We supply valves to builders of coating and packaging plant, who often run one vacuum pump for two chambers.
They ask us for an air-operated three-way ball valve that reports its position to the plant controller.

1. Volume and cost: 3,000 a year, at a works cost of 280 euro or less, tooling apart.
2. Ports: three ISO 2861 KF50 flanges, 75 mm outside with a 52.2 mm recess. Existing manifolds leave 170 mm between the end flanges and 85 mm from the centre to the middle flange. The middle port joins either end port, through a clear passage of at least 30 mm.
3. Line: air and nitrogen, from 1e-5 mbar up to atmosphere, at -20 to 80 °C. Leakage from outside below 1e-7 mbar·l/s. No rust or grease in the gas space.
4. Air supply: 5 to 7 bar, with a relief valve at 8 bar. The valve must move on 5 bar after a month at rest, and stay where it is if air fails.
5. Customers bolt their own solenoid valve to it (VDI/VDE 3845: two G1/4 ports 24 mm apart, M5 on 24 x 32 mm).
6. Each end position can be trimmed by at least 4° either way on the finished valve.
7. Signals: one changeover contact for each position, up to 230 V and 2 A, with M20 x 1.5 cable entries, IP65. A signal may come only once the closed branch is sealed. The position must also be readable by eye without power.
8. Duty: 20 changes an hour, day and night, with a year between services. The drive must come off while the line stays under vacuum.
9. Size and mass: within 240 x 150 x 360 mm and 10 kg, since it hangs from its flanges.
10. Our shop turns, mills, grinds, cuts gears, welds and works sheet metal. Suppliers offer all kinds of casting, forging, extrusion, plastics and rubber moulding, sintering, heat treatment and coating.

## Design

## One bar will not seat a ball

On a seat circle of about 40 mm, the atmosphere pushes with only 0.1 N/mm² x π x 20² = 126 N. The valve has to bring its own sealing force. I aim for about 700 N a seat, an estimate to be tested.

That force sets the drive. 700 N along the port is about 900 N square to the ball. With friction of 0.1 and a mean arm of 28.6 mm, four seats take 4 x 0.1 x 900 x 0.0286 = 10 N·m. Packing and O-rings bring my estimate to 17 N·m. PTFE sticks after standing, so I allow 35 N·m.

The strength case is the relief pressure. At 8 bar an 80 mm piston pushes with 0.8 x π x 40² = 4,021 N.

## Choices that set the layout

| Question | Chosen | Weighed | Why it loses |
|---|---|---|---|
| Sealing force | PTFE seats floating on O-rings | Seats clamped solid by the caps | PTFE creeps, and nothing follows it |
| Drive | Two opposed pistons on one pinion | One piston of the same bore | 35 N·m at 5 bar: no margin |
| Piston bore | 80 mm: 70 N·m at 5 bar | 63 mm | 44 N·m, 1.25 times breakaway before the drive's own friction |
| Air failure | Air both ways; seat friction holds the ball | Spring return | It moves the ball when air fails |
| End stops | Cam on the pinion, two side bolts | Screws through the end caps | They stop only the outward stroke |
| Stem | 17-4PH | 304 | It would yield on a jammed ball |

The last row comes from the 13.9 mm square. At 8 bar the drive gives 2 x 4,021 x 0.014 = 113 N·m, and 112,600 / (0.208 x 13.9³) is about 200 MPa in shear. 304 yields in shear at about 120 MPa.

## Ball, seats and trapped gas

The 64 mm ball has an L-shaped bore of 35 mm and floats on the stem's tang. Four equal seats hold it; the one on the blind side balances the middle port. The caps close metal to metal, so sizes alone set the squeeze: each 3.5 mm cord is pressed by 0.85 mm (24%), and the seat keeps 0.35 mm of float.

The bore's rounded lip reaches 36.6° from its axis and the seat's band 40.6° from the port's. A closed port therefore stays covered until the ball is 90 - 36.6 - 40.6 = 12.8° from its end position.

Trapped gas would spoil the vacuum. A 4 mm hole under the ball's slot, a notch behind the blind seat and a slot across each cap's thread let these spaces pump out.

The stem goes in from inside, where its collar keeps it from being pushed out. Its packing is pressed through disc springs, which follow creep. The drive sits on an ISO 5211 F07 pad and a 14 mm square, so four M8 bolts free it and leave the stem seals alone.

## Rack drive and its stops

The pinion has 14 teeth of module 2. A quarter turn moves each piston 14 x π/2 = 22 mm. Air between the pistons opens one branch; air in both outer rooms opens the other. A 4 mm passage in the extruded wall feeds those rooms, without outside pipes.

At 8 bar the cam meets a stop bolt 14 mm off centre with 113 / 0.014 = 8.0 kN. That is 220 MPa on an M8 thread's 36.6 mm², against 450 MPa yield for A2-70. The upper bush takes about 6.6 kN of it on 18 x 8 mm, 46 MPa, and bears 140.

Trimming by 4° moves each piston 1 mm. The rack tips stand 2.5 mm from the opposite piston, so about 0.5 mm is left.

## Signals, and a view from outside

The box stands on a bridge over the pinion. Its shaft carries two cams, which trip two stacked changeover switches. Each cam turns steplessly on the shaft until its set screw holds it. A 40-tooth spline would set it only in 9° steps, too coarse when the branch is covered for just the last 12.8°. A printed drum turns under a fixed mask and a clear dome. Drum, mask and dome lift off with the cover. Box and cover are metal, with bare joint faces that earth the cover, because 230 V may be inside.

## Materials and processes at 3,000 a year

| Pieces | Material | Process, and what it asks |
|---|---|---|
| Body, port caps, ball | Stainless steel 304 | Investment cast, machined: even walls, stock on seats |
| KF stubs | Stainless steel 304 | Turned from tube, TIG welded to the caps: root open to the bore |
| Stem; gland; box shaft | 17-4PH; 304; 303 | Turned, flats milled on stem and shaft: chamfers where seals pass |
| Seats, packing, thrust washer | PTFE | Turned from tube: enclosed pockets |
| Lower bush, top washer, cam spacer | Acetal | Turned from tube |
| Cylinder | Aluminium 6063-T6 | Extruded, milled, honed, anodised: one section |
| End caps, pistons, box base, cover | Aluminium A380 | Die cast, machined: draft, even walls |
| Pinion | Steel C45 | Turned, hobbed, broached: run-out for the hob |
| Stop cam | Steel C45 | Laser cut, broached: rounded corners |
| Bracket; lock saddle | Steel DC01; 304 | Laser cut, bent: holes clear of bends |
| Piston bands; rack guides | Acetal; PA6 | Injection moulded |
| Dome; indicator, shade; plugs | PC; ABS; PP | Injection moulded: draft |
| Switch cams | Stainless steel 304 | Laser cut from 8 mm plate, reamed, tapped: thickness for a set screw |

The cost aim decides against milling the drive from solid: one extrusion and a few die castings give most of its shape. Three equal caps, four equal seats and two equal pistons share tools and set-ups. Aluminium also keeps the mass on the flanges down.

Bought parts are O-rings, disc springs, slotted stem nut, upper bush, fasteners, switches, terminal strip and wires.

## Order of assembly

1. Weld stubs to caps and clean everything before any seal goes in.
2. Push the stem up from inside; add packing, gland, springs, nut and lock saddle.
3. Fit the blind seat, slide the ball onto the tang, then screw in the caps with their seats.
4. Put bushes, spacer and stop cam in the cylinder, and push the pinion up through them. Secure it with washers and circlip.
5. Wind in both pistons together by the pinion; fit end caps and stop bolts.
6. Bolt the drive to the valve.
7. Build and wire the box, and mount it. With no mains connected and air holding the drive on each stop in turn, start with that end's switch released and turn its cam the way the drive turned to reach the stop, until the switch trips, then 5° further, which is 1 mm at its tip. Turned the other way, the cam would signal while the branch is still open. Fix its set screw with thread lock, and close the box with the cover.

## Check against the brief

| Need | Verdict |
|---|---|
| 1 Cost | Not costed: every piece has to be priced against the 280 euro before release. Shared pieces, the extrusion and the die castings serve it |
| 2 Ports, passage | Met: KF50 at 170 and 85 mm; 35 mm clear, and 35 - 32 x sin 5° = 32 mm with 4° of trim and 1° of play, against 30 |
| 3 Vacuum, leakage, temperature | To be tested. The gas meets only stainless steel, PTFE and FKM, so nothing there rusts; the seals have to go in without grease |
| 4 Moving on 5 bar | 70 N·m before friction against 35 allowed; to be tested after a month's rest |
| 4 Holding without air | No spring moves it; seat friction to be tested |
| 4 Bearing 8 bar | Cylinder met: 0.8 x 82 / (2 x 4.5) = 7.3 MPa at its mouths, against a yield of about 170. End caps to be tested; rack teeth not shown, see below |
| 5 Solenoid pad | Met: ports 24 mm apart, M5 threads in all four corners of 24 x 32 mm, and two midway. With only two opposite corners tapped, a valve with four corner screws would not fit |
| 6 Trim | Met: 4° either way, with 0.5 mm left between rack and piston |
| 7 Contacts, entries, view | Met: 250 V switches, wires for 3 A, two M20 x 1.5 entries, drum under the dome |
| 7 IP65 | To be tested |
| 7 Signal after sealing | Timing met, sealing still to be tested: each cam is set to trip its own switch 5° before the stop. An end trimmed 4° short and about 1° of play between drive and stem make that 5 + 4 + 1 = 10° from the end position. The branch is covered from 12.8°, which leaves 2.8° for errors in setting. Cams in 9° steps would miss it: estimated 4.5 to 12.5° before the stop over the switch's tolerance, and 12.5 + 1 = 13.5°. A cam is set again whenever its end is trimmed |
| 8 Service year | To be tested over 20 x 24 x 365 = 175,000 changes |
| 8 Drive off under vacuum | Met: four M8 bolts free it. The stem's seals and nut stay on the valve, where the disc springs' 950 N holds the stem against the atmosphere's 0.1 x π x 10² = 31 N |
| 9 Size | Met: 204 x 131 x 324 mm, within 240 x 150 x 360 |
| 9 Mass | Estimated 8.2 kg; to be weighed |

Weak spots that stay open:

- **Rack teeth.** If one cast tooth takes a piston's whole thrust at 8 bar, it sees about 150 MPa, close to A380's yield of 160. That leaves out the notch at its root and the 175,000 changes a year. Its fatigue has to be worked out before release; if it falls short, the racks need a stronger alloy or coarser teeth.
- **Mid-turn.** The L bore joins all three ports for a moment, so the two chambers are briefly connected. We still have to ask the buyers whether their plant allows that.
- **Port cap casting.** Its wall is hard to feed and may be spongy. The first castings are cut up and helium tested; if they leak, the caps must be turned from bar.
- **Passage.** The 35 mm bore throttles a 50 mm line, though the brief asks for only 30.

design.py (build123d, millimetres) builds the pieces and their assembly, and ends with product, the parts list, where each made piece names the folder of its shop programs. Its other words: bodies: what moves as one, the first standing still; joins: how the copies of a body hold; joints: a tree, each at 0 in the pose drawn; stops: copies that meet at the end of a range; couples: gears, screws, belts and cables; followers: pushed along until they touch; order: each copy with the way it comes from, and how far; show: about six seconds of the product at work; stands: false if it is held, hung or bolted down; mounted: what a wall, door or bench holds; yearly: how many are made in a year; spec: the ratings, loads, sizes and flows of such a product; turn: leaves its place by turning; harnesses: wires and cables with their ends, holds and runs, cut to length. Part 1 of 2:

FILE: design.py
"""Three-way KF50 vacuum ball valve with a double-acting rack-and-pinion actuator and a limit switch box."""
from math import acos, atan2, cos, degrees, hypot, pi, radians, sin, sqrt, tan

from build123d import *


PITCH = {3: 0.5, 4: 0.7, 5: 0.8, 6: 1, 8: 1.25}
TAP_DRILL = {3: 2.5, 4: 3.3, 5: 4.2, 6: 5, 8: 6.8}
CLEAR = {3: 3.6, 5: 5.5, 6: 6.6, 8: 9}
FINE, DRAFT, CORE_DRAFT, PLAY, LEAD_IN = 1.5, 1.5, 3, 0.1, 0.5
GROOVE_W, GROOVE_H = 2.7, 1.5  # for a 2 mm cord in a face

# Valve, from the centre of the ball
BODY_R, BODY_END, BRANCH_R, NECK_R, CUP_R = 41, 46, 40.5, 15.5, 24
PAD_TOP, PAD_T, PAD_W, PAD_NOTCH = 72, 7, 67, 18
F05, F07, SQUARE = 50, 70, 14  # ISO 5211
SPIGOT_D, SPIGOT_PLAY, SPIGOT_H, RECESS_H = 55, 0.1, 1.5, 1.7  # centres the actuator on the F07 pad
CAP_FLANGE, CAP_END, CAP_AF, CAP_CORNERS, CAP_TURN = 50.5, 66, 63, 69, 20
PIPE_D, PIPE_PITCH, PIPE_CORE, PIPE_END, PIPE_FLOOR = 47.8, 2.309, 45, 47, 42  # ISO 228 G1 1/2
PORT, KF_D, KF_RIM, KF_TAPER, KF_RECESS, KF_DEPTH, TUBE_D, TUBE_BORE = 85, 75, 3, 15, 52.2, 2.5, 57, 50  # ISO 2861 KF50
BALL_R, BALL_BORE, BALL_LIP, BALL_TOP, SLOT_W, SLOT_FLOOR, VENT_D, ROOM_R = 32, 35, 1, 30, 10, 23.5, 4, 32.7
SEAT_BORE, SEAT_BAND, SEAT_D, SEAT_FRONT, SEAT_BACK, NOSE = 36, 38.4, 48, 24.3, 32.5, 26.5
SEAT_RING, SEAT_CORD, SEAT_SQUEEZE, SEAT_FLOAT = 39, 3.5, 0.85, 0.35  # the O-ring behind each seat presses it on with 700 N
CAP_THREAD, CAP_CORE, THREAD_END, CORE_END, SEAL_D, SEAL_T = 68, 66.4, 34.5, 31, 74, 1.5  # M68 x 1.5
CAP_VENT_W, CAP_VENT_R, CAP_VENT_END, STUB_PILOT_D, STUB_FOOT = 3, 32.7, 42.5, 59, 65
STEM_D, COLLAR_D, COLLAR_Z, THRUST_D, THRUST_Z, THRUST_T, STEM_RING, STEM_RING_Z = 20, 27, 31, 28, 35, 1.5, 17, 41
STEM_PITCH, STEM_THREAD_Z, SQUARE_Z, SQUARE_CORNERS, STEM_TOP = 1, 60, 71, 18.6, 85  # the square stays inside the thread's root
PACK_D, PACK_Z, PACK_T, GLAND_H, DISC_H, WELL_D, WELL_Z = 25, 45, 2.5, 9.5, 1.5, 41.5, 57.5
NUT_D, NUT_H, NUT_SLOT, NUT_ROOT, SADDLE_T, SADDLE_W, SADDLE_TAB, SADDLE_LEG = 32, 6, 4, 28, 0.8, 20, 3.7, 4
GLAND_Z = PACK_Z + 3 * PACK_T

# Actuator, from the middle of its bore
HALF_H, HALF_L, SIDE, AIR_PAD, SHOULDER, PLATE_W = 53.5, 74, 46, 57, 42.5, 78
SECTION = [(-33, -HALF_H, 2), (33, -HALF_H, 2), (33.5, -44, 1.5), (AIR_PAD, -SHOULDER - 1, 2.5), (AIR_PAD, 3, 2.5), (SIDE, 5, 4),
           (SIDE, SHOULDER + 1, 2.5), (25.5, SHOULDER + 1, 3), (23.5, HALF_H, 3.5), (-23.5, HALF_H, 3.5), (-25.5, SHOULDER + 1, 3),
           (-40, SHOULDER + 1, 3.5), (-40, 24, 6), (-SIDE - 2, 0, 45), (-40, -24, 6), (-40, -SHOULDER - 1, 3.5), (-33.5, -44, 1.5)]
CAP_SCREWS = [(x, y) for x in (-32, 32) for y in (-35.5, 35.5)]
FLANGE_T, PLATE_T, CROWN_FOOT, CROWN_R, CROWN_EDGE, CROWN_H, CROWN_WALL = 6.5, 8, 42, 38, 24.5, 28, 4
AIR_D, AIR_PITCH, AIR_CORE, AIR_DEPTH, AIR_Y, AIR_Z = 13.16, 1.337, 11.8, 10, 12, -21  # VDI/VDE 3845: two G1/4
AIR_SCREWS = [(y, AIR_Z + z) for z in (16, -16) for y in (-AIR_Y, 0, AIR_Y)]
TOP_X, TOP_Y, DRIVE_H, DRIVE_SLOT = 15, 40, 20, 4  # VDI/VDE 3845: 80 x 30, shaft 20 high
STOP_Y, STOP_Z, STOP_L = 14, 33, 45
TAP_DEPTH = {3: 5.5, 4: 7.5, 5: 9, 6: 13.5, 8: 13}
BORE, PASSAGE_D, PASSAGE, FEED_D, FEED_OFFSET = 80, 4, (39.5, -24.5), 3.5, 3.5
MOUTH_D, MOUTH_ANGLE, CAP_RING_R, LOOP_R, LOOP_AT, DUCT_DEPTH = 82, 30, 42.35, 7, 44.5, 3
STOP_SEAT_D, STOP_SEAT = 11.6, 1.6  # a stop's O-ring lies in the bolt's thread and fills 85% of its room
MODULE, TEETH, SHIFT, BACKLASH, FACE_W = 2, 14, 0.3, 0.1, 32
FOOT_D, FOOT_TOP, LOW_D, LOW_BORE, LOW_TOP, WAIST_D, TOP_D = 38, -46, 34, 34.5, -32.5, 24, 18
LOW_RING_Z, TOP_RING_Z, SOCKET_DEPTH, PILOT_D, PILOT_DEPTH = -49.2, 42.5, 15, 15, 17
LOW_BUSH_H, TOP_BUSH_D, TOP_BUSH_H, TOP_SEAT, END_PLAY = 4.2, 20, 8, 8.3, 0.4
SPANNER_AF, SPANNER_H, CENTRE_DEPTH = 14, 10, 12  # VDI/VDE 3845: M6 in the shaft's top
TOP_WASHER_D, TOP_WASHER_T = 31, 2.5
STOP_FACE, STOP_REACH, STOP_CAM_T, STOP_SQUARE, STOP_CORNER = 15, 18.5, 8, 19, 3
CAM_ROOM_D, CAM_ROOM_Z, SPACER_D, SPACER_T = 48, 39, 30, 1.5  # the stop cam turns all round in here, to wind the racks in
PISTON_Y, PISTON_D, PISTON_T, PISTON_RING, PISTON_RING_Z, PISTON_PARTING = 31.5, 79.4, 14, 74, 9.65, 1
BAND_Z, BAND_W, BAND_ROOT, RACK_L = 1.8, 4, 76.8, 60.5
GUIDE_X, GUIDE_Z, GUIDE_L, GUIDE_W = 35.9, -42, 16, 24
PITCH_R, STOP_CAM_Z = MODULE * TEETH / 2, STOP_Z - STOP_CAM_T / 2
RACK_LINE, STROKE = PITCH_R + SHIFT * MODULE, PITCH_R * pi / 2
THRUST = 0.1 * pi * BORE ** 2 / 4  # N a piston and bar: 70 N m at 5 bar; seats and stem take 17, and are allowed 35 after standing
CIRCLIP_Z = HALF_H + TOP_WASHER_T + 1
PINION_FOOT, PINION_TOP = 0.5 - HALF_H, HALF_H + DRIVE_H

# Bracket, from the top of the actuator
SHEET, BEND_R, BRACKET_W, BRACKET_H, BRIDGE_Y, LEG_END = 2, 1, 50, 30, 28, 3
FOOT_Y, FOOT_H, CLAMP_X, CLAMP_Z, SLOT_L, SHAFT_HOLE = 52, 25, 17, 17.5, 8.5, 20
FOOT_HOLE, CLINCH_HOLE = 6, 6.4

# Switch box, from its underside
BOX_Y, BOX_HALF, BOX_BULGE, BOX_CORNER, WALL, RIM_W, RIM_H = -6, (42, 55), (300, 200), 26, 3, 5.5, 5.5
BASE_H, FLOOR_Z, SUMP_Y, LUG_R, COVER_H, ROOF_R = 30.5, 10, -28, 6.5, 17.5, 34
LUGS = [(x, BOX_Y + y) for x in (-36, 36) for y in (-48, 48)]
ENTRY_D, ENTRY_X, ENTRY_Y, ENTRY_Z, ENTRY_BOSS, ENTRY_DEPTH, ENTRY_BORE = 20, 42, -41, 15, 28, 12, 18  # M20 x 1.5
DOME_R, DOME_DROP, DOME_WALL, DOME_RIM, EAR_R, EAR_H, EAR_SEAT = 32, 6.5, 2, 4, 5.5, 6, 3
EARS = [(x, y) for x in (-27, 27) for y in (-27, 27)]
SHADE_R, SHADE_WALL, SHADE_FLAT, FLAG_R, FLAG_Z, FLAG_TOP, FLAG_WALL = 29.8, 1.2, 28.4, 27.8, 2.5, 18.5, 1.6
SEAL_INSET, DOME_RING, KEY_W, KEY_H, MOUNT_DEPTH, EAR_DEPTH = 2.75, 61, 4, 1.8, 8, 6
COVER_HUB, ENTRY_SEAT_D, ENTRY_SEAT = 9.5, 24, 1.1
SHAFT_D, HUB_LOW, HUB_TOP, FLAT_Z, FLAT_AF, SHAFT_RINGS = 10, 6, 20, 58, 7, (13, 44)
SHAFT_NOSE, SHAFT_PIN_D, SHAFT_PIN_L = 2, 4.9, 3.5  # the nose finds the indicator, the pin centres the tang in the pinion
CAM_R, CAM_LIFT, CAM_DWELL, CAM_FOOT, CAM_T, CAM_Z = 9, 2.5, 7.5, 20, 8, (21.1, 29.6)
CAM_SET, CAM_PUSH = 12, 2.34  # each lobe stops this angle short of its roller, lifted this far: a middling switch trips 4 to 6 degrees before the stop
CLIP_Z = (HUB_LOW - 1.5, CAM_Z[0] - 1, CAM_Z[1] + CAM_T)
SHAFT_FOOT, SHAFT_TOP = DRIVE_H - BRACKET_H - DRIVE_SLOT + 0.5, BASE_H + COVER_H + FLAG_TOP - FLAG_WALL
FLAG_PIP = SHADE_R - SHADE_WALL - DOME_DROP - END_PLAY
CAM_SCREW_L, CAM_SCREW = 4, Pos(0, 0, CAM_T / 2) * Rot(0, 0, 180 + CAM_SET) * Plane.YZ.location  # faces the terminal strip while its cam is set
SWITCH, SWITCH_HOLES = (27.8, 15.9, 10.3), [(-11.1, -5.15), (11.1, 5.15)]  # V3 microswitch; trips with its roller 20.7 +-0.6 from the far hole
SWITCH_AT, PIVOT, ROLLER, ROLLER_R = (-10.5, 26, 18), (-9, -10), (19, -4.6), 2.4
TABS = {"NC": (20, -3), "COM": (10, 10.8), "NO": (20, 3)}
STRIP, STRIP_AT, STRIP_PITCH, STRIP_MOUTH, EARTH_AT = (60, 14, 11), (0, -33, 25), 7.5, 4, (-25, -6, 22)
SWITCH_POSTS = [(SWITCH_AT[0] + x, SWITCH_AT[1] + y, SWITCH_AT[2]) for x, y in SWITCH_HOLES]
STRIP_POSTS = [(s * 2 * STRIP_PITCH, *STRIP_AT[1:]) for s in (-1, 1)]

VALVE_Z = BODY_R
BORE_Z = VALVE_Z + PAD_TOP + HALF_H
TOP_Z = BORE_Z + HALF_H
BOX_Z = TOP_Z + BRACKET_H
MIDDLE = (Align.CENTER, Align.CENTER)
UP, DOWN = (*MIDDLE, Align.MIN), (*MIDDLE, Align.MAX)
CUT = Mode.SUBTRACT


def polar(r, angle):
    return r * cos(radians(angle)), r * sin(radians(angle))


def leg(hypotenuse, side):
    return sqrt(hypotenuse ** 2 - side ** 2)


def bolt_circle(d):
    return [polar(d / 2, 45 + 90 * k) for k in range(4)]


def contour(points):
    """A face through points; a third number is the radius of the arc that ends there, clockwise if positive."""
    with BuildSketch(mode=Mode.PRIVATE) as face:
        with BuildLine():
            for a, b in zip(points, points[1:] + points[:1]):
                RadiusArc(a[:2], b[:2], b[2]) if len(b) > 2 else Line(a[:2], b)
        make_face()
    return face.face() if face.face().normal_at().Z > 0 else -face.face()


def rounded(corners):
    """The contour points of a polygon with a radius at each corner."""
    points = []
    for a, (x, y, r), b in zip(corners[-1:] + corners, corners, corners[1:] + corners[:1]):
        u, v = (Vector(p[0] - x, p[1] - y).normalized() for p in (a, b))
        back = r / tan(acos(u.dot(v)) / 2)
        points += [(x + u.X * back, y + u.Y * back), (x + v.X * back, y + v.Y * back, r if u.cross(v).Z > 0 else -r)]
    return points


def spun(profile):
    """Revolves a contour of (radius, height) points."""
    return Solid.revolve(Plane.XZ * contour(profile), 360, Axis.Z)


def turned(profile, mode=Mode.ADD, at=Location()):
    add(at * spun(profile), mode=mode)


def band(bore, d, z, h):
    return [(bore / 2, z), (d / 2, z), (d / 2, z + h), (bore / 2, z + h)]


def gland(root, cord, z):
    """An O-ring groove round a shaft: root diameter, lower flank and width."""
    width = round(1.35 * cord, 1)
    return root, z - width / 2, width


def face_gland(bore, cord):
    """An O-ring groove in a face: inner diameter, outer diameter and depth."""
    return bore, bore + 2.7 * cord, 0.75 * cord


def grooves(rows):
    for root, z, width in rows:
        turned(band(root, root + 20, z, width), CUT)


def tapped(places, d, depth=None):
    """Blind threads, drilled three pitches deeper."""
    depth = depth or TAP_DEPTH[d]
    with Locations(*places):
        Cylinder(d / 2, depth, align=DOWN, mode=CUT)
        Cylinder(TAP_DRILL[d] / 2, depth + 3 * PITCH[d], align=DOWN, mode=CUT)


def flats(across, z, h, count):
    with Locations((0, 0, z)), PolarLocations(across / 2 + 5, count, start_angle=90):
        Box(10, 30, h, align=UP, mode=CUT)


def boss(x, y, root, tip, r, blend=0.0):
    """A drafted boss with radius r at its tip, blended into the wall at its root."""
    way, foot = 1 if tip > root else -1, r + abs(tip - root) * tan(radians(2))
    skirt = [(foot + blend, root), (foot, root + way * blend, 1.1 * way * blend)] if blend else [(foot, root)]
    turned([(0, root), *skirt, (r, tip), (0, tip)], at=Pos(x, y))


def lead_in(places, d):
    """Chamfers the mouths of bores that seals pass."""
    with Locations(*places):
        Cone(d / 2 - LEAD_IN, d / 2 + LEAD_IN, 2 * LEAD_IN, align=DOWN, mode=CUT)


def cored(places, d, depth):
    """Tapered leads for a drill."""
    with Locations(*places):
        Cone(d / 2 - depth * tan(radians(2)), d / 2, depth, align=DOWN, mode=CUT)


def gear(module, teeth, shift=0, backlash=0, addendum=1, dedendum=1.25):
    """Involute teeth of 20 degrees, one of them on +x."""
    r, slope = module * teeth / 2, radians(20)
    base, tip, root = r * cos(slope), r + (addendum + shift) * module, r - (dedendum - shift) * module
    thick = (module * (pi / 2 + 2 * shift * tan(slope)) - backlash) / (2 * r) + tan(slope) - slope
    start = max(base, root + 0.3 * module)
    flank = [(q, degrees(thick - tan(acos(base / q)) + acos(base / q))) for q in (start + (tip - start) * k / 4 for k in range(5))]
    flank.insert(0, (root, flank[0][1] + degrees(0.4 * (start - root) / root)))
    with BuildSketch(mode=Mode.PRIVATE) as face:
        with BuildLine():
            for a in (360 * k / teeth for k in range(teeth)):
                rise, fall = (Spline([polar(q, a + s * t) for q, t in flank]) for s in (-1, 1))
                RadiusArc(rise @ 1, fall @ 1, -tip)
                RadiusArc(fall @ 0, polar(root, a + 360 / teeth - flank[0][1]), -root)
        make_face()
    return face.face()


def channel(width, y, z, leg_end, t, r):
    """Sheet bent down on both sides; y and z are its inner faces."""
    half = contour([(0, z), (y - r, z), (y, z - r, r), (y, leg_end), (y + t, leg_end), (y + t, z - r), (y - r, z + t, -r - t), (0, z + t)])
    mirror(extrude(Plane.YZ * half, width / 2, both=True), Plane.XZ)


def ring(bore, d, h):
    with BuildPart() as p:
        Cylinder(d / 2, h, align=UP)
        Hole(bore / 2)
    return p.part


def sleeve(bore, d, h):
    """A turned ring, chamfered on the end that goes in first."""
    with BuildPart() as p:
        Cylinder(d / 2, h, align=UP)
        chamfer(p.edges().sort_by(Axis.Z)[-1], LEAD_IN)
        Hole(bore / 2)
    return p.part


# ---------------------------------------------------------------- valve
PORTS = [Plane.XZ.location, Plane.YZ.location, Rot(0, 0, 180) * Plane.XZ.location]
BODY_MOUTH = [(SEAL_D / 2, BODY_END), (SEAL_D / 2, BODY_END - SEAL_T), (CAP_THREAD / 2, BODY_END - SEAL_T)]
POCKET = [(SEAT_D / 2 + 0.4, NOSE), (SEAT_D / 2, NOSE + 0.4), (SEAT_D / 2, SEAT_BACK)]


def body_casting(stock=0.0):
    with BuildPart() as p:
        Cylinder(BODY_R, 2 * BODY_END + 20, rotation=(90, 0, 180))
        Cylinder(BRANCH_R, BODY_END + 10, rotation=(0, 90, 0), align=UP)
        fillet([e for e in p.edges() if e.geom_type not in (GeomType.LINE, GeomType.CIRCLE)], 4)
        turned([(0, 34), (NECK_R + 4, 34), (NECK_R, 45, 17), (NECK_R, 49), (CUP_R, 55), (CUP_R, PAD_TOP), (0, PAD_TOP)])
        fillet(p.edges(Select.NEW), 3)
        Box(2 * (BODY_END + stock), 2 * (BODY_END + stock), 4 * BODY_R, mode=Mode.INTERSECT)
        turned([(0, 20), (28, 20), (28, BODY_R - 4), (23, BODY_R + 1, -5), (0, BODY_R + 1)], at=Rot(0, -90, 0))  # blind side
        with BuildPart(Pos(0, 26, BODY_R - 6)) as marking_pad:
            Box(20, 34, 7.5, align=UP)
            fillet(marking_pad.edges(), 1.2)
        with BuildSketch(Plane.XY.offset(BODY_R - 6)):
            with Locations((0, -NECK_R)):
                RectangleRounded(9, 9, 2)
        extrude(amount=21)  # neck rib
        with BuildSketch(Plane.XY.offset(PAD_TOP - PAD_T)):
            RectangleRounded(PAD_W, PAD_W, 5)
            with PolarLocations(PAD_W / 2, 4):
                RectangleRounded(PAD_NOTCH, PAD_NOTCH, 5, mode=CUT)
        extrude(amount=PAD_T + SPIGOT_H + stock)
        turned(band(SPIGOT_D - SPIGOT_PLAY + 2 * stock, 2 * PAD_W, PAD_TOP + stock, PAD_T), CUT)
        Cylinder(ROOM_R, 3 * BODY_END, rotation=(90, 0, 180), mode=CUT)
        Cylinder(ROOM_R - 0.2, 2 * BODY_END, rotation=(0, 90, 0), align=UP, mode=CUT)
        turned([(0, NOSE), (NOSE - 0.7, NOSE), (NOSE + 2, 36), (0, 36)], at=Rot(0, -90, 0))
        Cylinder(SEAT_BORE / 2, SEAT_BACK + 2, rotation=(0, -90, 0), align=UP, mode=CUT)
        Box(SEAT_BACK + 2, NOSE + 3, VENT_D, align=(Align.MAX, Align.MIN, Align.CENTER), mode=CUT)  # vents the room behind the blind seat
        turned([(0, 0), (STEM_D / 2 - 1, 0), (STEM_D / 2 - 1, PACK_Z + 1), (PACK_D / 2 - 1, PACK_Z + 1), (PACK_D / 2 - 1, WELL_Z), (WELL_D / 2 - 2, WELL_Z),
                (WELL_D / 2, WELL_Z + 2, -2), (WELL_D / 2, PAD_TOP + PAD_T), (0, PAD_TOP + PAD_T)], CUT)
    return p.part


def make_valve_body():
    with BuildPart() as p:
        add(body_casting())
        for port in PORTS:
            turned([(0, BODY_END), *BODY_MOUTH, (CAP_THREAD / 2, THREAD_END), (CAP_CORE / 2, THREAD_END), (CAP_CORE / 2, CORE_END), (0, CORE_END)], CUT, port)
        turned([(0, 0), (POCKET[0][0], 0), *POCKET, (0, SEAT_BACK)], CUT, Rot(0, -90, 0))
        Cylinder(THRUST_D / 2, THRUST_Z + THRUST_T, align=UP, mode=CUT)
        with Locations((0, 0, PAD_TOP)):
            CounterBoreHole((STEM_D + PLAY) / 2, PACK_D / 2, PAD_TOP - PACK_Z, PAD_TOP)
            with Locations(*bolt_circle(F07)):
                Hole(CLEAR[8] / 2, PAD_T)
        lead_in([(0, 0, WELL_Z)], PACK_D)
        lead_in([Pos(0, 0, THRUST_Z + THRUST_T) * Rot(180, 0, 0)], STEM_D + PLAY)
    return p.part


CAP_SPIGOT = [(NOSE - 0.7, NOSE), (CAP_THREAD / 2 - 2.5, THREAD_END - 1.5), (CAP_THREAD / 2, THREAD_END + 1.5), (CAP_THREAD / 2, BODY_END)]
CAP_POCKET = [*POCKET, (BALL_BORE / 2, SEAT_BACK), (BALL_BORE / 2, PIPE_FLOOR)]
CAP_RELIEF = (CAP_THREAD - 2.2, BODY_END - 4.2, 3)  # leaves a land inside the O-ring
CAP_SOCKET = [((STUB_PILOT_D + PLAY) / 2, CAP_END), ((STUB_PILOT_D + PLAY) / 2, STUB_FOOT)]


def cap_grip(stock=0.0):
    """The flange and the hexagon, which stay as cast."""
    with BuildPart() as p:
        with BuildSketch(Plane.XY.offset(CAP_FLANGE)):
            RegularPolygon(CAP_AF / 2, 6, major_radius=False, rotation=30)
            Circle(CAP_CORNERS / 2, mode=Mode.INTERSECT)
        extrude(amount=CAP_END + stock - CAP_FLANGE)
        turned([(0, BODY_END - stock), (BRANCH_R, BODY_END - stock), (BRANCH_R, CAP_FLANGE - 1.5), (BRANCH_R - 1.5, CAP_FLANGE, -1.5), (0, CAP_FLANGE)])
        fillet(p.faces().filter_by(Plane.XY).sort_by(Axis.Z)[1].inner_wires()[0].edges(), 1.2)
        turned([(CAP_AF / 2 - 2, CAP_END + 1), (CAP_AF / 2 + 4, CAP_END - 2), (CAP_AF / 2 + 4, CAP_END + 1)], CUT)
    return p.part


def make_port_cap():
    with BuildPart() as p:
        add(cap_grip())
        turned([(0, NOSE), *CAP_SPIGOT, (0, BODY_END)])
        grooves([CAP_RELIEF])
        chamfer(p.edges().filter_by_position(Axis.Z, BODY_END, BODY_END).sort_by(SortBy.LENGTH)[-1], LEAD_IN)
        turned([(0, NOSE), *CAP_POCKET, (PIPE_CORE / 2, PIPE_FLOOR), (PIPE_CORE / 2, PIPE_END), (PIPE_D / 2, PIPE_END), (PIPE_D / 2, STUB_FOOT),
                *CAP_SOCKET[::-1], (0, CAP_END)], CUT)
        with BuildSketch(Plane.YZ.offset(CAP_VENT_R)):
            SlotCenterPoint((0, THREAD_END), (0, CAP_VENT_END), CAP_VENT_W)
        extrude(amount=CAP_VENT_W, mode=CUT)  # pumps out the thread and its relief
    return p.part


KF_ROOT = PORT - KF_RIM - (KF_D - TUBE_D) / 2 * tan(radians(KF_TAPER))
WELD_LIP = [(STUB_PILOT_D / 2, STUB_FOOT), (STUB_PILOT_D / 2, CAP_END), (TUBE_D / 2, CAP_END + 3.5, -8)]  # centres in the cap, and melts into the bead
WELD_ROOT = [(TUBE_BORE / 2, STUB_FOOT + 1.2), (TUBE_D / 2 - 0.5, STUB_FOOT)]  # keeps the root open to the bore
STUB_OUTSIDE = [*WELD_LIP, (TUBE_D / 2, KF_ROOT), (KF_D / 2, PORT - KF_RIM)]
STUB_RIM = [(KF_D / 2 - 0.3, PORT), (KF_D / 2, PORT - 0.3)]
STUB_BORE = [(KF_RECESS / 2 + 0.3, PORT), (KF_RECESS / 2, PORT - 0.3), (KF_RECESS / 2, PORT - KF_DEPTH), (TUBE_BORE / 2, PORT - KF_DEPTH)]


def make_kf_stub():
    with BuildPart() as p:
        turned(STUB_OUTSIDE + STUB_RIM[::-1] + STUB_BORE + WELD_ROOT)
    return p.part


def ball_passage():
    """The L bore."""
    with BuildPart() as p:
        Cylinder(BALL_BORE / 2, 2 * BALL_R + 4, rotation=(0, 90, 30))
        split(bisect_by=(mitre := Plane((0, 0, 0), z_dir=(1, 1, 0))))
        mirror(about=mitre)
    return p.part


def make_ball():
    with BuildPart() as p:
        Sphere(BALL_R, rotation=(0, 0, 135))
        split(bisect_by=Plane.XY.offset(BALL_TOP), keep=Keep.BOTTOM)
        add(ball_passage(), mode=CUT)
        fillet([e for e in p.faces().filter_by(GeomType.CYLINDER).edges() if (e @ 0.5).length > BALL_R - PLAY], BALL_LIP)  # spares the seats
        with Locations((0, 0, SLOT_FLOOR)):
            Box(2 * BALL_R, SLOT_W, BALL_R, align=UP, mode=CUT)
            Hole(VENT_D / 2, SLOT_FLOOR)  # pumps out the room round the ball
    return p.part


SEAT_END, SEAT_SHOULDER, SEAT_RIM = SEAT_BACK - SEAT_FLOAT, SEAT_BACK - SEAT_CORD + SEAT_SQUEEZE, SEAT_D / 2 - 0.2
SEAT_FACE = [(leg(BALL_R, SEAT_FRONT), SEAT_FRONT), (SEAT_BAND / 2, leg(BALL_R, SEAT_BAND / 2), -BALL_R), (SEAT_BORE / 2, NOSE + 0.5)]
SEAT_STEP = [(SEAT_RING / 2, SEAT_END), (SEAT_RING / 2, SEAT_SHOULDER), (SEAT_RIM - 0.3, SEAT_SHOULDER), (SEAT_RIM, SEAT_SHOULDER - 0.3)]


def make_seat():
    """Floats on its O-ring, which seals its back and follows wear, creep and cold."""
    with BuildPart() as p:
        turned([*SEAT_FACE, (SEAT_BORE / 2, SEAT_END), *SEAT_STEP, (SEAT_RIM, SEAT_FRONT)])
    return p.part


STEM = [(SQUARE_CORNERS / 2 - 1, STEM_TOP), (SQUARE_CORNERS / 2, STEM_TOP - 1), (SQUARE_CORNERS / 2, SQUARE_Z), (STEM_D / 2, SQUARE_Z - 0.7),
        (STEM_D / 2, THRUST_Z), (COLLAR_D / 2, THRUST_Z), (COLLAR_D / 2, SLOT_FLOOR + 0.5)]
STEM_GROOVE = gland(STEM_RING, 2, STEM_RING_Z)


def make_stem():
    """Goes in from inside, so that its collar keeps it from blowing out."""
    with BuildPart() as p:
        turned([(0, STEM_TOP), *STEM, (0, STEM[-1][1])])
        grooves([STEM_GROOVE])
        flats(SLOT_W - PLAY, SLOT_FLOOR, COLLAR_Z - SLOT_FLOOR, 2)
        flats(SQUARE - PLAY, SQUARE_Z, STEM_TOP - SQUARE_Z, 4)
    return p.part


def make_lock_saddle():
    """Sits on the stem's square, with its tabs in two slots of the nut."""
    with BuildPart() as p:
        channel(SADDLE_TAB, NUT_ROOT / 2 + 0.3, 0, -SADDLE_LEG, SADDLE_T, SADDLE_T)
        Box(SADDLE_W, SADDLE_W, SADDLE_T, align=UP)
        Box(SQUARE + 2 * PLAY, SQUARE + 2 * PLAY, SADDLE_T, align=UP, mode=CUT)
    return p.part


def make_thrust_washer():
    return sleeve(STEM_D + 0.1, THRUST_D - 0.4, THRUST_T)


def make_packing_ring():
    return sleeve(STEM_D, PACK_D, PACK_T)  # the disc springs' 950 N, 5.4 MPa, spreads it onto stem and wall


def make_gland():
    return sleeve(STEM_D + 0.2, PACK_D - 0.2, GLAND_H)


# ---------------------------------------------------------------- actuator
ENDS = [Plane.XZ.offset(HALF_L).location, Rot(0, 0, 180) * Plane.XZ.offset(HALF_L).location]
TOP_SCREWS = [(x, y) for y in (-TOP_Y, TOP_Y) for x in (-TOP_X, TOP_X)]
LOW_SEAT = HALF_H + FOOT_TOP + END_PLAY + LOW_BUSH_H
FEEDS = [(-AIR_Y, AIR_Z + FEED_OFFSET, 25), (AIR_Y, AIR_Z - FEED_OFFSET, AIR_PAD - PASSAGE[0] + 0.5)]  # A to the middle room, B to the passage


def make_cylinder():
    with BuildPart() as p:
        with BuildSketch(Plane.XZ):
            add(contour(rounded(SECTION)))
            Circle(BORE / 2, mode=CUT)
            with Locations(PASSAGE):
                Circle(PASSAGE_D / 2, mode=CUT)
        extrude(amount=HALF_L, both=True)
        tapped([end * Pos(at) for end in ENDS for at in CAP_SCREWS], 6)
        with Locations((0, 0, CAM_ROOM_Z)):
            Cylinder(CAM_ROOM_D / 2, CAM_ROOM_Z, align=DOWN, mode=CUT)
        top, bottom, pad = Pos(0, 0, HALF_H), Rot(180, 0, 0) * Pos(0, 0, HALF_H), Plane.YZ.offset(AIR_PAD).location
        with Locations(top):
            CounterBoreHole(TOP_D / 2 + PLAY, TOP_BUSH_D / 2, TOP_SEAT, HALF_H)
        with Locations(bottom):
            CounterBoreHole(LOW_BORE / 2, FOOT_D / 2, LOW_SEAT, HALF_H)
            Hole(SPIGOT_D / 2, RECESS_H)
        with Locations(*ENDS):
            Cone(MOUTH_D / 2 - 3 * tan(radians(MOUTH_ANGLE)), MOUTH_D / 2, 3, align=DOWN, mode=CUT)
        lead_in([bottom * Pos(0, 0, -RECESS_H)], FOOT_D)
        with Locations((0, 0, BORE / 2 + LEAD_IN)):
            Cone(TOP_D / 2 + PLAY + 3, TOP_D / 2 + PLAY, 3, align=DOWN, mode=CUT)  # lead-in for the upper O-ring
        tapped([top * Pos(at) for at in TOP_SCREWS] + [pad * Pos(at) for at in AIR_SCREWS], 5)
        tapped([bottom * Pos(at) for at in bolt_circle(F07)], 8)
        for y, z, depth in FEEDS:
            with Locations(pad * Pos(y, AIR_Z)):
                CounterBoreHole(AIR_CORE / 2, AIR_D / 2, AIR_DEPTH, AIR_DEPTH + 3)
            with Locations(pad * Pos(y, z)):
                Hole(FEED_D / 2, depth)
        with Locations(Plane.YZ.offset(SIDE)), Locations((-STOP_Y, STOP_Z), (STOP_Y, STOP_Z)):
            CounterBoreHole(4, STOP_SEAT_D / 2, STOP_SEAT, SIDE)
    return p.part


def crown(inset, foot):
    """The end cap's domed cone, or the room in it."""
    r, edge, rise = CROWN_R - inset, CROWN_EDGE - inset, CROWN_H - CROWN_EDGE
    with BuildPart() as p:
        turned([(0, foot), (CROWN_FOOT - 0.75 * inset, foot), (r, edge), (0, edge + rise, -(r * r + rise * rise) / (2 * rise))])
        fillet(p.edges().filter_by(Plane.XY).filter_by_position(Axis.Z, edge - 0.1, edge + 0.1), 2)
    return p.part


def end_cap_casting(side, stock=0.0):
    """side: 1 for the near end, -1 for its mirror image at the far end."""
    with BuildPart() as p:
        extrude(contour(rounded([(side * x, y, r) for x, y, r in SECTION[::side]])), FLANGE_T, taper=DRAFT)
        fillet(p.edges().group_by(Axis.Z)[-1], 0.7)
        if stock:
            extrude(p.faces().sort_by(Axis.Z)[0], stock)
        with BuildSketch(Plane.XY.offset(FLANGE_T)):
            RectangleRounded(PLATE_W, 2 * SHOULDER, 4)
        extrude(amount=PLATE_T - FLANGE_T, taper=15)
        fillet(p.edges().group_by(Axis.Z)[-1], 1)
        add(crown(0, FLANGE_T))
        fillet(p.faces().filter_by(GeomType.CONE).sort_by(SortBy.AREA)[-1].edges().filter_by_position(Axis.Z, 0, PLATE_T + PLAY), 0.8)
        add(crown(CROWN_WALL, -1), mode=CUT)
    return p.part


def keyhole(side, out=0.0):
    """The line of an end cap's O-ring, or one further out: round the bore, with a loop round the air passage."""
    way, r, far = degrees(atan2(PASSAGE[1], side * PASSAGE[0])), CAP_RING_R + out, CAP_RING_R + LOOP_R
    eye, swing = Vector(polar(LOOP_AT, way)), degrees(acos((far ** 2 + LOOP_AT ** 2 - 4 * LOOP_R ** 2) / (2 * far * LOOP_AT)))
    p, q = (eye + (Vector(polar(far, way + s * swing)) - eye).normalized() * (LOOP_R + out) for s in (-1, 1))
    return [(*polar(r, way - swing), -r), (p.X, p.Y, LOOP_R - out), (q.X, q.Y, -LOOP_R - out), (*polar(r, way + swing), LOOP_R - out),
            (*polar(r, way + 180), -r)]


def end_cap(side):
    passage = Vector(side * PASSAGE[0], PASSAGE[1])
    with BuildPart() as p:
        add(end_cap_casting(side))
        with BuildSketch():
            add(contour(keyhole(side, GROOVE_W / 2)))
            add(contour(keyhole(side, -GROOVE_W / 2)), mode=CUT)
        extrude(amount=GROOVE_H, mode=CUT)
        with BuildSketch():
            SlotCenterPoint(passage * 0.8, passage, PASSAGE_D)
        extrude(amount=DUCT_DEPTH, mode=CUT)  # leads the passage's air behind the piston
        with Locations((0, 0, PLATE_T)), Locations(*CAP_SCREWS):
            Hole(CLEAR[6] / 2, PLATE_T)
    return p.part


def make_near_end_cap():
    return end_cap(1)


def make_far_end_cap():
    return end_cap(-1)


RACK_GAPS = [k * pi * MODULE - PISTON_Y for k in range(-4, 3)]
PISTON_GROOVES = [(BAND_ROOT, BAND_Z, BAND_W), gland(PISTON_RING, 3.5, PISTON_RING_Z)]


def piston_casting(stock=0.0):
    half = [(9, 14.6, 1.5), (21.5, 15, 4), (37.5, 12, 1.5), (37.5, 7.5, 1.5), (21.5, 9.5, 2)]  # the rack is a channel
    tips = RACK_LINE - MODULE
    gap = [(x - 1.6 * stock, (pi * MODULE / 2 + BACKLASH) / 2 - x * tan(radians(20))) for x in (-1.25 * MODULE, 1.25 * MODULE)]
    with BuildPart() as p:
        turned([(0, 0), (PISTON_D / 2 + 1.5 * stock, 0), (PISTON_D / 2 + 1.7 * stock, PISTON_PARTING),
                (PISTON_D / 2 + stock, PISTON_T), (0, PISTON_T)])
        extrude(-contour(rounded(half + [(x, -y, r) for x, y, r in half[::-1]])), RACK_L, taper=0.75)
        fillet(p.faces().filter_by(Plane.XY).sort_by(Axis.Z)[1].inner_wires()[0].edges(), 0.6)
        with BuildSketch(Plane.XZ):
            add(contour([(-45, 0.7), (tips, 0), (15.5, -3), (15.5, -13), (tips, -15), (tips, -RACK_L - 1), (-45, -RACK_L - 1)]))
            with Locations(*[(RACK_LINE, z) for z in RACK_GAPS]):
                add(contour(gap + [(x, -y) for x, y in gap[::-1]]))
        extrude(amount=BORE, both=True, mode=CUT)
        with BuildSketch(Plane.XY.offset(PISTON_T).reverse()) as pockets:
            Circle(33.5)
            with PolarLocations(0, 3):
                Rectangle(BORE, 3, mode=CUT)
            Circle(11, mode=CUT)
            fillet(pockets.vertices(), 2)
            Circle(8)
        extrude(amount=PISTON_T - 5, taper=4, mode=CUT)
        fillet(p.edges().filter_by_position(Axis.Z, 4.9, 5.1), 0.8)
    return p.part


def make_piston():
    with BuildPart() as p:
        add(piston_casting())
        grooves(PISTON_GROOVES)
        with Locations((GUIDE_X + 5, 0, GUIDE_Z)):
            Box(10, BORE, GUIDE_L, mode=CUT)
    return p.part


def make_piston_band():
    with BuildPart() as p:
        add(ring(BAND_ROOT, BORE - 0.2, BAND_W - 0.2))
        with Locations((-BORE / 2, 0)):
            Box(10, 2, 3 * BAND_W, mode=CUT)
    return p.part


def make_rack_guide():
    with BuildPart() as p:
        Cylinder(BORE / 2 - 0.1, GUIDE_L)
        with BuildSketch(Plane.YZ.offset(GUIDE_X)):
            RectangleRounded(GUIDE_W, GUIDE_L - 0.3, 1)
        extrude(amount=5, taper=1, mode=Mode.INTERSECT)
    return p.part


TIP_R = RACK_LINE + MODULE
PINION = [(TOP_D / 2 - 0.8, PINION_TOP), (TOP_D / 2 - 0.05, PINION_TOP - 1.5), (TOP_D / 2 - 0.05, STOP_CAM_Z + STOP_CAM_T),
                (WAIST_D / 2, STOP_CAM_Z + STOP_CAM_T), (WAIST_D / 2, FACE_W / 2), (TIP_R, FACE_W / 2), (TIP_R, LOW_TOP),
                (LOW_D / 2 - 0.05, LOW_TOP - 1), (LOW_D / 2 - 0.05, FOOT_TOP), (FOOT_D / 2 - 0.15, FOOT_TOP), (FOOT_D / 2 - 0.15, PINION_FOOT)]
PINION_WAIST = (WAIST_D, LOW_TOP, -FACE_W / 2 - LOW_TOP)
PINION_GROOVES = [(17, CIRCLIP_Z, 1.3), gland(15, 2, TOP_RING_Z), gland(LOW_D, 2.5, LOW_RING_Z)]
STAR = [polar((SQUARE + PLAY) / 2 / cos(radians(22.5 if k % 2 else 45)), 22.5 * k) for k in range(16)]  # ISO 5211 double square


def make_pinion():
    with BuildPart() as p:
        turned([(0, PINION_TOP), *PINION, (0, PINION_FOOT)])
        grooves([*PINION_GROOVES, (WAIST_D, LOW_TOP, FACE_W / 2 - LOW_TOP)])
        extrude(gear(MODULE, TEETH, SHIFT, BACKLASH), FACE_W / 2, both=True)
        flats(STOP_SQUARE - PLAY, STOP_CAM_Z, STOP_CAM_T, 4)
        with Locations((0, 0, PINION_TOP)):
            Box(TOP_D, DRIVE_SLOT, DRIVE_SLOT, align=DOWN, mode=CUT)
        flats(SPANNER_AF - PLAY, PINION_TOP - SPANNER_H, SPANNER_H, 2)
        tapped([(0, 0, PINION_TOP)], 6, CENTRE_DEPTH)
        turned([*band(0, PILOT_D, 0, PILOT_DEPTH)[:3], (0, PILOT_DEPTH + PILOT_D / 2 * tan(radians(20)))], CUT, Pos(0, 0, PINION_FOOT))
        extrude(Pos(0, 0, PINION_FOOT) * contour(STAR), SOCKET_DEPTH, mode=CUT)
    return p.part


STOP_CAM = rounded([(STOP_FACE, -STOP_FACE, 15), (STOP_FACE, STOP_REACH, 1), (-STOP_REACH, STOP_REACH, 16), (-STOP_REACH, -STOP_FACE, 1)])


def make_stop_cam():
    """Each straight flank meets one stop bolt, a quarter turn apart."""
    with BuildPart() as p:
        with BuildSketch():
            add(contour(STOP_CAM))
            RectangleRounded(STOP_SQUARE, STOP_SQUARE, STOP_CORNER, mode=CUT)
        extrude(amount=STOP_CAM_T)
    return p.part


def make_cam_spacer():
    return sleeve(TOP_D + 0.2, SPACER_D, SPACER_T)


def make_lower_bush():
    return sleeve(LOW_D, FOOT_D, LOW_BUSH_H)


def make_top_washer():
    return sleeve(TOP_D + 0.2, TOP_WASHER_D, TOP_WASHER_T)


# ---------------------------------------------------------------- bracket
def make_bridge():
    with BuildPart() as p:
        channel(BRACKET_W, BRIDGE_Y - SHEET, BRACKET_H - SHEET, LEG_END, SHEET, BEND_R)
        fillet(p.edges().filter_by(Axis.Y).group_by(Axis.Z)[0], 2)
        Hole(SHAFT_HOLE / 2)
        with Locations(*bolt_circle(F05)):
            Hole(CLEAR[6] / 2)
        with BuildSketch(Plane.XZ):
            with Locations(*[(x, CLAMP_Z - SLOT_L / 2) for x in (-CLAMP_X, CLAMP_X)]):
                SlotCenterToCenter(SLOT_L, CLEAR[5], rotation=90)
        extrude(amount=BRIDGE_Y, both=True, mode=CUT)
    return p.part


def make_foot():
    y, r = BRIDGE_Y - SHEET, BEND_R
    with BuildPart() as p:
        extrude(Plane.YZ * contour([(FOOT_Y, 0), (FOOT_Y, SHEET), (y + r, SHEET), (y, SHEET + r, r), (y, FOOT_H), (y - SHEET, FOOT_H),
                                    (y - SHEET, SHEET + r), (y + r, 0, -r - SHEET)]), BRACKET_W / 2, both=True)
        fillet(p.edges().filter_by(Axis.Y).group_by(Axis.Z)[-1] + p.edges().filter_by(Axis.Z).group_by(Axis.Y)[-1], 3)
        with Locations(*TOP_SCREWS[2:]):
            Hole(FOOT_HOLE / 2)
        with Locations(Plane.XZ), Locations((-CLAMP_X, CLAMP_Z), (CLAMP_X, CLAMP_Z)):
            Hole(CLINCH_HOLE / 2)
    return p.part


# ---------------------------------------------------------------- switch box
def barrel(inset, corner=BOX_CORNER):
    """The box in plan: four bulging sides and four round corners."""
    (w, l), (a, b) = BOX_HALF, BOX_BULGE
    side, end = Vector(w - a, 0), Vector(0, l - b)
    way, span = (end - side).normalized(), (end - side).length
    along = ((a - corner) ** 2 - (b - corner) ** 2 + span ** 2) / (2 * span)
    centre = side + way * along + Vector(-way.Y, way.X) * leg(a - corner, along)
    p, q = (centre + (centre - c).normalized() * (corner - inset) for c in (side, end))
    half = [(p.X, p.Y, a), (q.X, q.Y, corner), (-q.X, q.Y, b), (-p.X, p.Y, corner)]
    return [(s * x, BOX_Y + s * y, inset - r) for s in (1, -1) for x, y, r in half]


def tub(inset, lift, edge):
    """The base's skin, or its room: shallow under the switches, with a sump at the cable entries."""
    with BuildPart() as p:
        for floor in (0, FLOOR_Z):
            with BuildPart() as level:
                extrude(Pos(0, 0, BASE_H) * -contour(barrel(inset)), BASE_H - floor - lift, taper=CORE_DRAFT)
                if floor == 0:
                    split(bisect_by=Plane((0, SUMP_Y - lift, 0), z_dir=(0, -1, 0.1)))
                fillet(level.edges().group_by(Axis.Z)[0].filter_by(GeomType.LINE, reverse=True), edge)
    return p.part


def base_casting(stock=0.0):
    with BuildPart() as p:
        add(tub(RIM_W - WALL - 0.5, 0, 7))
        extrude(Pos(0, 0, BASE_H) * -contour(barrel(0, 8)), RIM_H, taper=DRAFT)
        for x, y in LUGS:
            with BuildSketch(Plane((x, y, BASE_H), x_dir=(x, y - BOX_Y, 0), z_dir=(0, 0, -1))):
                with Locations((-4, 0)):
                    SlotCenterToCenter(8, 2 * LUG_R)
            extrude(amount=BASE_H - FLOOR_Z - 0.5, taper=DRAFT)
        for s in (-1, 1):
            r = ENTRY_BOSS / 2
            cheek = contour([(ENTRY_Y - r - 0.5, BASE_H), (ENTRY_Y - r, ENTRY_Z), (ENTRY_Y, ENTRY_Z - r, -r - 0.5),
                             (ENTRY_Y + r, ENTRY_Z, -r - 0.5), (ENTRY_Y + r + 0.5, BASE_H)])
            extrude(Plane.YZ.offset(s * ENTRY_X) * cheek, -s * ENTRY_BORE)
        for x, y in bolt_circle(F05):
            boss(x, y, FLOOR_Z, 0, 5.5, 1)
        add(tub(RIM_W, WALL, 4), mode=CUT)
        boss(0, 0, FLOOR_Z, HUB_LOW, 8.5, 1)
        boss(0, 0, FLOOR_Z + WALL, HUB_TOP, 8.5, 1)
        for x, y, z in SWITCH_POSTS + [EARTH_AT]:
            boss(x, y, FLOOR_Z + WALL, z, 4, 1)
        for x, y, z in STRIP_POSTS:
            boss(x, y, WALL, z, 3, 1)
        cored([(x, y, BASE_H) for x, y in LUGS], 4, 14)
        cored(BASE_MOUNTS, 4.7, MOUNT_DEPTH + 2.5)
        cored([(0, 0, HUB_TOP)], SHAFT_D - 1, HUB_TOP - HUB_LOW - 2)
        with BuildSketch(Plane.XY.offset(BASE_H)):
            add(contour(barrel(SEAL_INSET - GROOVE_W / 2)))
            add(contour(barrel(SEAL_INSET + GROOVE_W / 2)), mode=CUT)
        extrude(amount=-GROOVE_H, mode=CUT)
        if stock:
            extrude(p.faces().group_by(Axis.Z)[-1], stock)
    return p.part


ENTRIES = [Plane((s * ENTRY_X, ENTRY_Y, ENTRY_Z), z_dir=(s, 0, 0)).location for s in (1, -1)]
BASE_TAPS = [([(x, y, BASE_H) for x, y in LUGS], 5, 8), (STRIP_POSTS, 3, 7), (SWITCH_POSTS, 3, 5.2), ([EARTH_AT], 4, TAP_DEPTH[4])]
BASE_MOUNTS = [Rot(180, 0, 0) * Pos(at) for at in bolt_circle(F05)]


def make_box_base():
    with BuildPart() as p:
        add(base_casting())
        Hole(SHAFT_D / 2)
        lead_in([(0, 0, HUB_TOP)], SHAFT_D)
        for places, d, depth in BASE_TAPS:
            tapped(places, d, depth)
        tapped(BASE_MOUNTS, 6, MOUNT_DEPTH)
        with Locations(*ENTRIES):
            CounterBoreHole((ENTRY_D - FINE) / 2, ENTRY_D / 2, ENTRY_DEPTH, ENTRY_BORE)
            Hole(ENTRY_SEAT_D / 2, ENTRY_SEAT)
    return p.part


def roof(inset, corner, eaves, r, top):
    """The cover's skin, or its room: a low wall, and a roof that rises from it to a circle."""
    plan = barrel(inset + eaves * tan(radians(CORE_DRAFT)), corner)
    circle = [(*tuple(Vector(x, y).normalized() * r)[:2], -r) for x, y, _ in plan]
    return Solid.make_loft([Pos(0, 0, z) * contour(c).outer_wire() for z, c in ((0, barrel(inset, corner)), (eaves, plan), (top, circle))], ruled=True)


def cover_casting(stock=0.0):
    with BuildPart() as p:
        extrude(contour(barrel(0, 8)), RIM_H, taper=DRAFT)
        add(roof(1, BOX_CORNER + 2, RIM_H, ROOF_R, COVER_H))
        for x, y in LUGS:
            boss(x, y, 0, RIM_H + 0.5, LUG_R - 0.2)
        for x, y in EARS:
            boss(x, y, RIM_H - 1, COVER_H, EAR_R - 0.3)
        add(roof(RIM_W, BOX_CORNER, RIM_H - 1, ROOF_R - 1, COVER_H - WALL), mode=CUT)
        for x, y in EARS:
            boss(x, y, COVER_H - 1, COVER_H - 9, 3)
        boss(0, 0, COVER_H - WALL, COVER_HUB, 8, 1)
        lead_in([Pos(0, 0, COVER_HUB) * Rot(180, 0, 0)], SHAFT_D + PLAY)
        with Locations((0, 0, COVER_H)), PolarLocations(SHADE_R - 2, 2):
            Box(2, KEY_W - 0.3, KEY_H - 0.3, align=UP)  # keys for the shade
        bore, d, depth = face_gland(DOME_RING, 1.5)
        turned(band(bore, d, COVER_H - depth, depth), CUT)
        if stock:
            extrude(p.faces().sort_by(Axis.Z)[0], stock)
    return p.part


def make_box_cover():
    """Its joint face and the base's are milled and kept bare, which earths it."""
    with BuildPart() as p:
        add(cover_casting())
        Hole((SHAFT_D + PLAY) / 2)
        with Locations(*LUGS):
            Hole(CLEAR[5] / 2)
        tapped([(x, y, COVER_H) for x, y in EARS], 3, EAR_DEPTH)
    return p.part


SHAFT_R = SHAFT_D / 2 - 0.03
SHAFT_GROOVES = [(8, z, 1.05) for z in CLIP_Z] + [gland(7.6, 1.5, z) for z in SHAFT_RINGS]


def make_box_shaft():
    with BuildPart() as p:
        with Locations((0, 0, SHAFT_FOOT)):
            Cylinder(SHAFT_R, SHAFT_TOP - SHAFT_FOOT, align=UP)
        chamfer(p.edges().sort_by(Axis.Z)[0], LEAD_IN)
        chamfer(p.edges().sort_by(Axis.Z)[-1], SHAFT_NOSE)
        with Locations((0, 0, SHAFT_FOOT)):
            Cylinder(SHAFT_PIN_D / 2, SHAFT_PIN_L, align=DOWN)
        chamfer(p.edges().sort_by(Axis.Z)[0], 2 * LEAD_IN)
        grooves(SHAFT_GROOVES)
        flats(DRIVE_SLOT - PLAY, SHAFT_FOOT - SHAFT_PIN_L, SHAFT_PIN_L + DRIVE_SLOT + 1, 2)
        flats(FLAT_AF, FLAT_Z, SHAFT_TOP - FLAT_Z, 2)
    return p.part


def make_switch_cam():
    """Turns on the shaft until its set screw holds it."""
    tip = CAM_R + CAM_LIFT
    with BuildPart() as p:
        extrude(contour([polar(tip, -CAM_DWELL), (*polar(tip, CAM_DWELL), -tip), polar(CAM_R, CAM_FOOT), (-CAM_R, 0, -CAM_R),
                         (*polar(CAM_R, -CAM_FOOT), -CAM_R)]), CAM_T)
        Hole(SHAFT_D / 2)
        with Locations(CAM_SCREW):
            Cylinder(1.5, CAM_R + 1, align=UP, mode=CUT)  # M3, through to the bore
    return p.part


def vault(r, z=0):
    """A cap of a sphere about the dome's centre, standing on height z."""
    return [(0, z), (leg(r, DOME_DROP + z), z), (0, r - DOME_DROP, -r)]


def quadrants(start, z, hub):
    """Cuts two opposite quarters away above z, outside the hub."""
    for a in (start, start + 180):
        quarter = contour([polar(hub, a), polar(2 * DOME_R, a), polar(2 * DOME_R, a + 90), polar(hub, a + 90)])
        extrude(Pos(0, 0, DOME_R - DOME_DROP) * -quarter, DOME_R - DOME_DROP - z, taper=1, mode=CUT)


def drum(inset):
    r, top = FLAG_R - inset, FLAG_TOP - inset
    return [*vault(r, FLAG_Z)[:2], (leg(r, DOME_DROP + top), top, -r), (0, top)]


def make_indicator():
    """A drum with printed sectors. It slips onto the shaft's flats, and stays under the dome when the cover is lifted."""
    seat, ceiling = FLAT_Z + 0.5 - BASE_H - COVER_H, FLAG_TOP - FLAG_WALL
    with BuildPart() as p:
        turned(drum(0))
        turned(drum(FLAG_WALL), CUT)
        boss(0, 0, ceiling, seat - 3, SHAFT_D / 2 + 1.3)
        with Locations((0, 0, seat)):
            Cone(SHAFT_D / 2 + 0.4, SHAFT_D / 2 + 2 * PLAY, 3, align=DOWN, mode=CUT)
        with BuildSketch(Plane.XY.offset(seat)):
            Circle(SHAFT_D / 2 + PLAY)
            Rectangle(2 * SHAFT_D, FLAT_AF + 2 * PLAY, mode=Mode.INTERSECT)
        extrude(amount=ceiling - seat, taper=0.55, mode=CUT)
        with BuildSketch(Plane.XY.offset(FLAG_TOP)):
            SlotOverall(18, FLAG_WALL)
        extrude(amount=1, taper=5)  # shows how the flats lie
        boss(0, 0, FLAG_TOP, FLAG_PIP, 1.1)  # the shade over this pip keeps the drum on
    return p.part


def make_shade():
    """The fixed mask under the dome, with two windows."""
    with BuildPart() as p:
        turned(vault(SHADE_R))
        Box(2 * DOME_R, 2 * SHADE_FLAT, DOME_R, align=UP, mode=Mode.INTERSECT)  # flats keep the gate clear of the dome
        turned(vault(SHADE_R - SHADE_WALL), CUT)
        quadrants(45, DOME_RIM, 3.5)
        Box(2 * DOME_R, KEY_W, KEY_H, align=UP, mode=CUT)
    return p.part


def make_dome():
    with BuildPart() as p:
        turned(vault(DOME_R))
        turned([(0, 0), (ROOF_R - 0.5, 0), (ROOF_R - 0.6, DOME_RIM - 1), (ROOF_R - 1.6, DOME_RIM, -1.1), (0, DOME_RIM)])
        with BuildSketch():
            with PolarLocations(ROOF_R, 4, start_angle=45):
                Rectangle(8, 8)
        extrude(amount=EAR_SEAT, taper=DRAFT)
        for x, y in EARS:
            boss(x, y, 0, EAR_H, EAR_R - 0.2)
        with Locations((0, 0, EAR_H)), Locations(*EARS):
            CounterBoreHole(CLEAR[3] / 2, 3.3, EAR_H - EAR_SEAT)
        turned(vault(DOME_R - DOME_WALL), CUT)
    return p.part


PLUG_THREAD, PLUG_FLOOR, PLUG_SLOT = 10.5, -7, (2, 12, 2)
PLUG_HOLLOW = [(0, 1.5), (8.5, 1.5), (8.2, -2.5), (7.4, -2.5), (7.2, PLUG_FLOOR), (0, PLUG_FLOOR)]

def make_entry_plug():
    with BuildPart() as p:
        Cylinder(12.5, 1.5, align=UP)
        fillet(p.edges().sort_by(Axis.Z)[-1], 0.6)
        Cylinder(ENTRY_D / 2, PLUG_THREAD, align=DOWN)
        turned(PLUG_HOLLOW, CUT)
        with BuildSketch(Plane.XY.offset(PLUG_FLOOR)):
            Rectangle(*PLUG_SLOT[:2])
        extrude(amount=-PLUG_SLOT[2], taper=DRAFT, mode=CUT)  # for a screwdriver
    return p.part


# ---------------------------------------------------------------- bought parts
def hexagon(across, h):
    corner = across / sqrt(3) + 0.01
    bevel = (corner - across / 2) * 0.6
    with BuildPart() as p:
        with BuildSketch():
            RegularPolygon(across / 2, 6, major_radius=False)
        extrude(amount=h)
        turned([(0, 0), (across / 2 - 0.1, 0), (corner, bevel), (corner, h - bevel), (across / 2 - 0.1, h), (0, h)], Mode.INTERSECT)
    return p.part


def shank(d, length):
    turned([(0, 0), (d / 2, 0), (d / 2, d / 10 - length), (0.4 * d, -length), (0, -length)])


def hex_bolt(d, length):
    with BuildPart() as p:
        add(hexagon(*{5: (8, 3.5), 6: (10, 4), 8: (13, 5.3)}[d]))
        shank(d, length)
    return p.part


def nut(d, across, h):
    with BuildPart() as p:
        add(hexagon(across, h))
        Hole(d / 2)
    return p.part


def clinch_nut():
    with BuildPart() as p:
        Cylinder(4.35, 2, align=UP)
        Cylinder(CLINCH_HOLE / 2, 0.9, align=DOWN)
        Hole(2.5)
    return p.part


def socket_screw(length):
    with BuildPart() as p:
        turned([(0, 0), (5, 0), (5, 5.4), (4.5, 6), (0, 6)])
        shank(6, length)
        with BuildSketch(Plane.XY.offset(6)):
            RegularPolygon(2.5, 6, major_radius=False)
        extrude(amount=-3.3, mode=CUT)
    return p.part


def set_screw():
    with BuildPart() as p:
        shank(3, CAM_SCREW_L)
        with BuildSketch():
            RegularPolygon(0.75, 6, major_radius=False)
        extrude(amount=-2, mode=CUT)
    return p.part
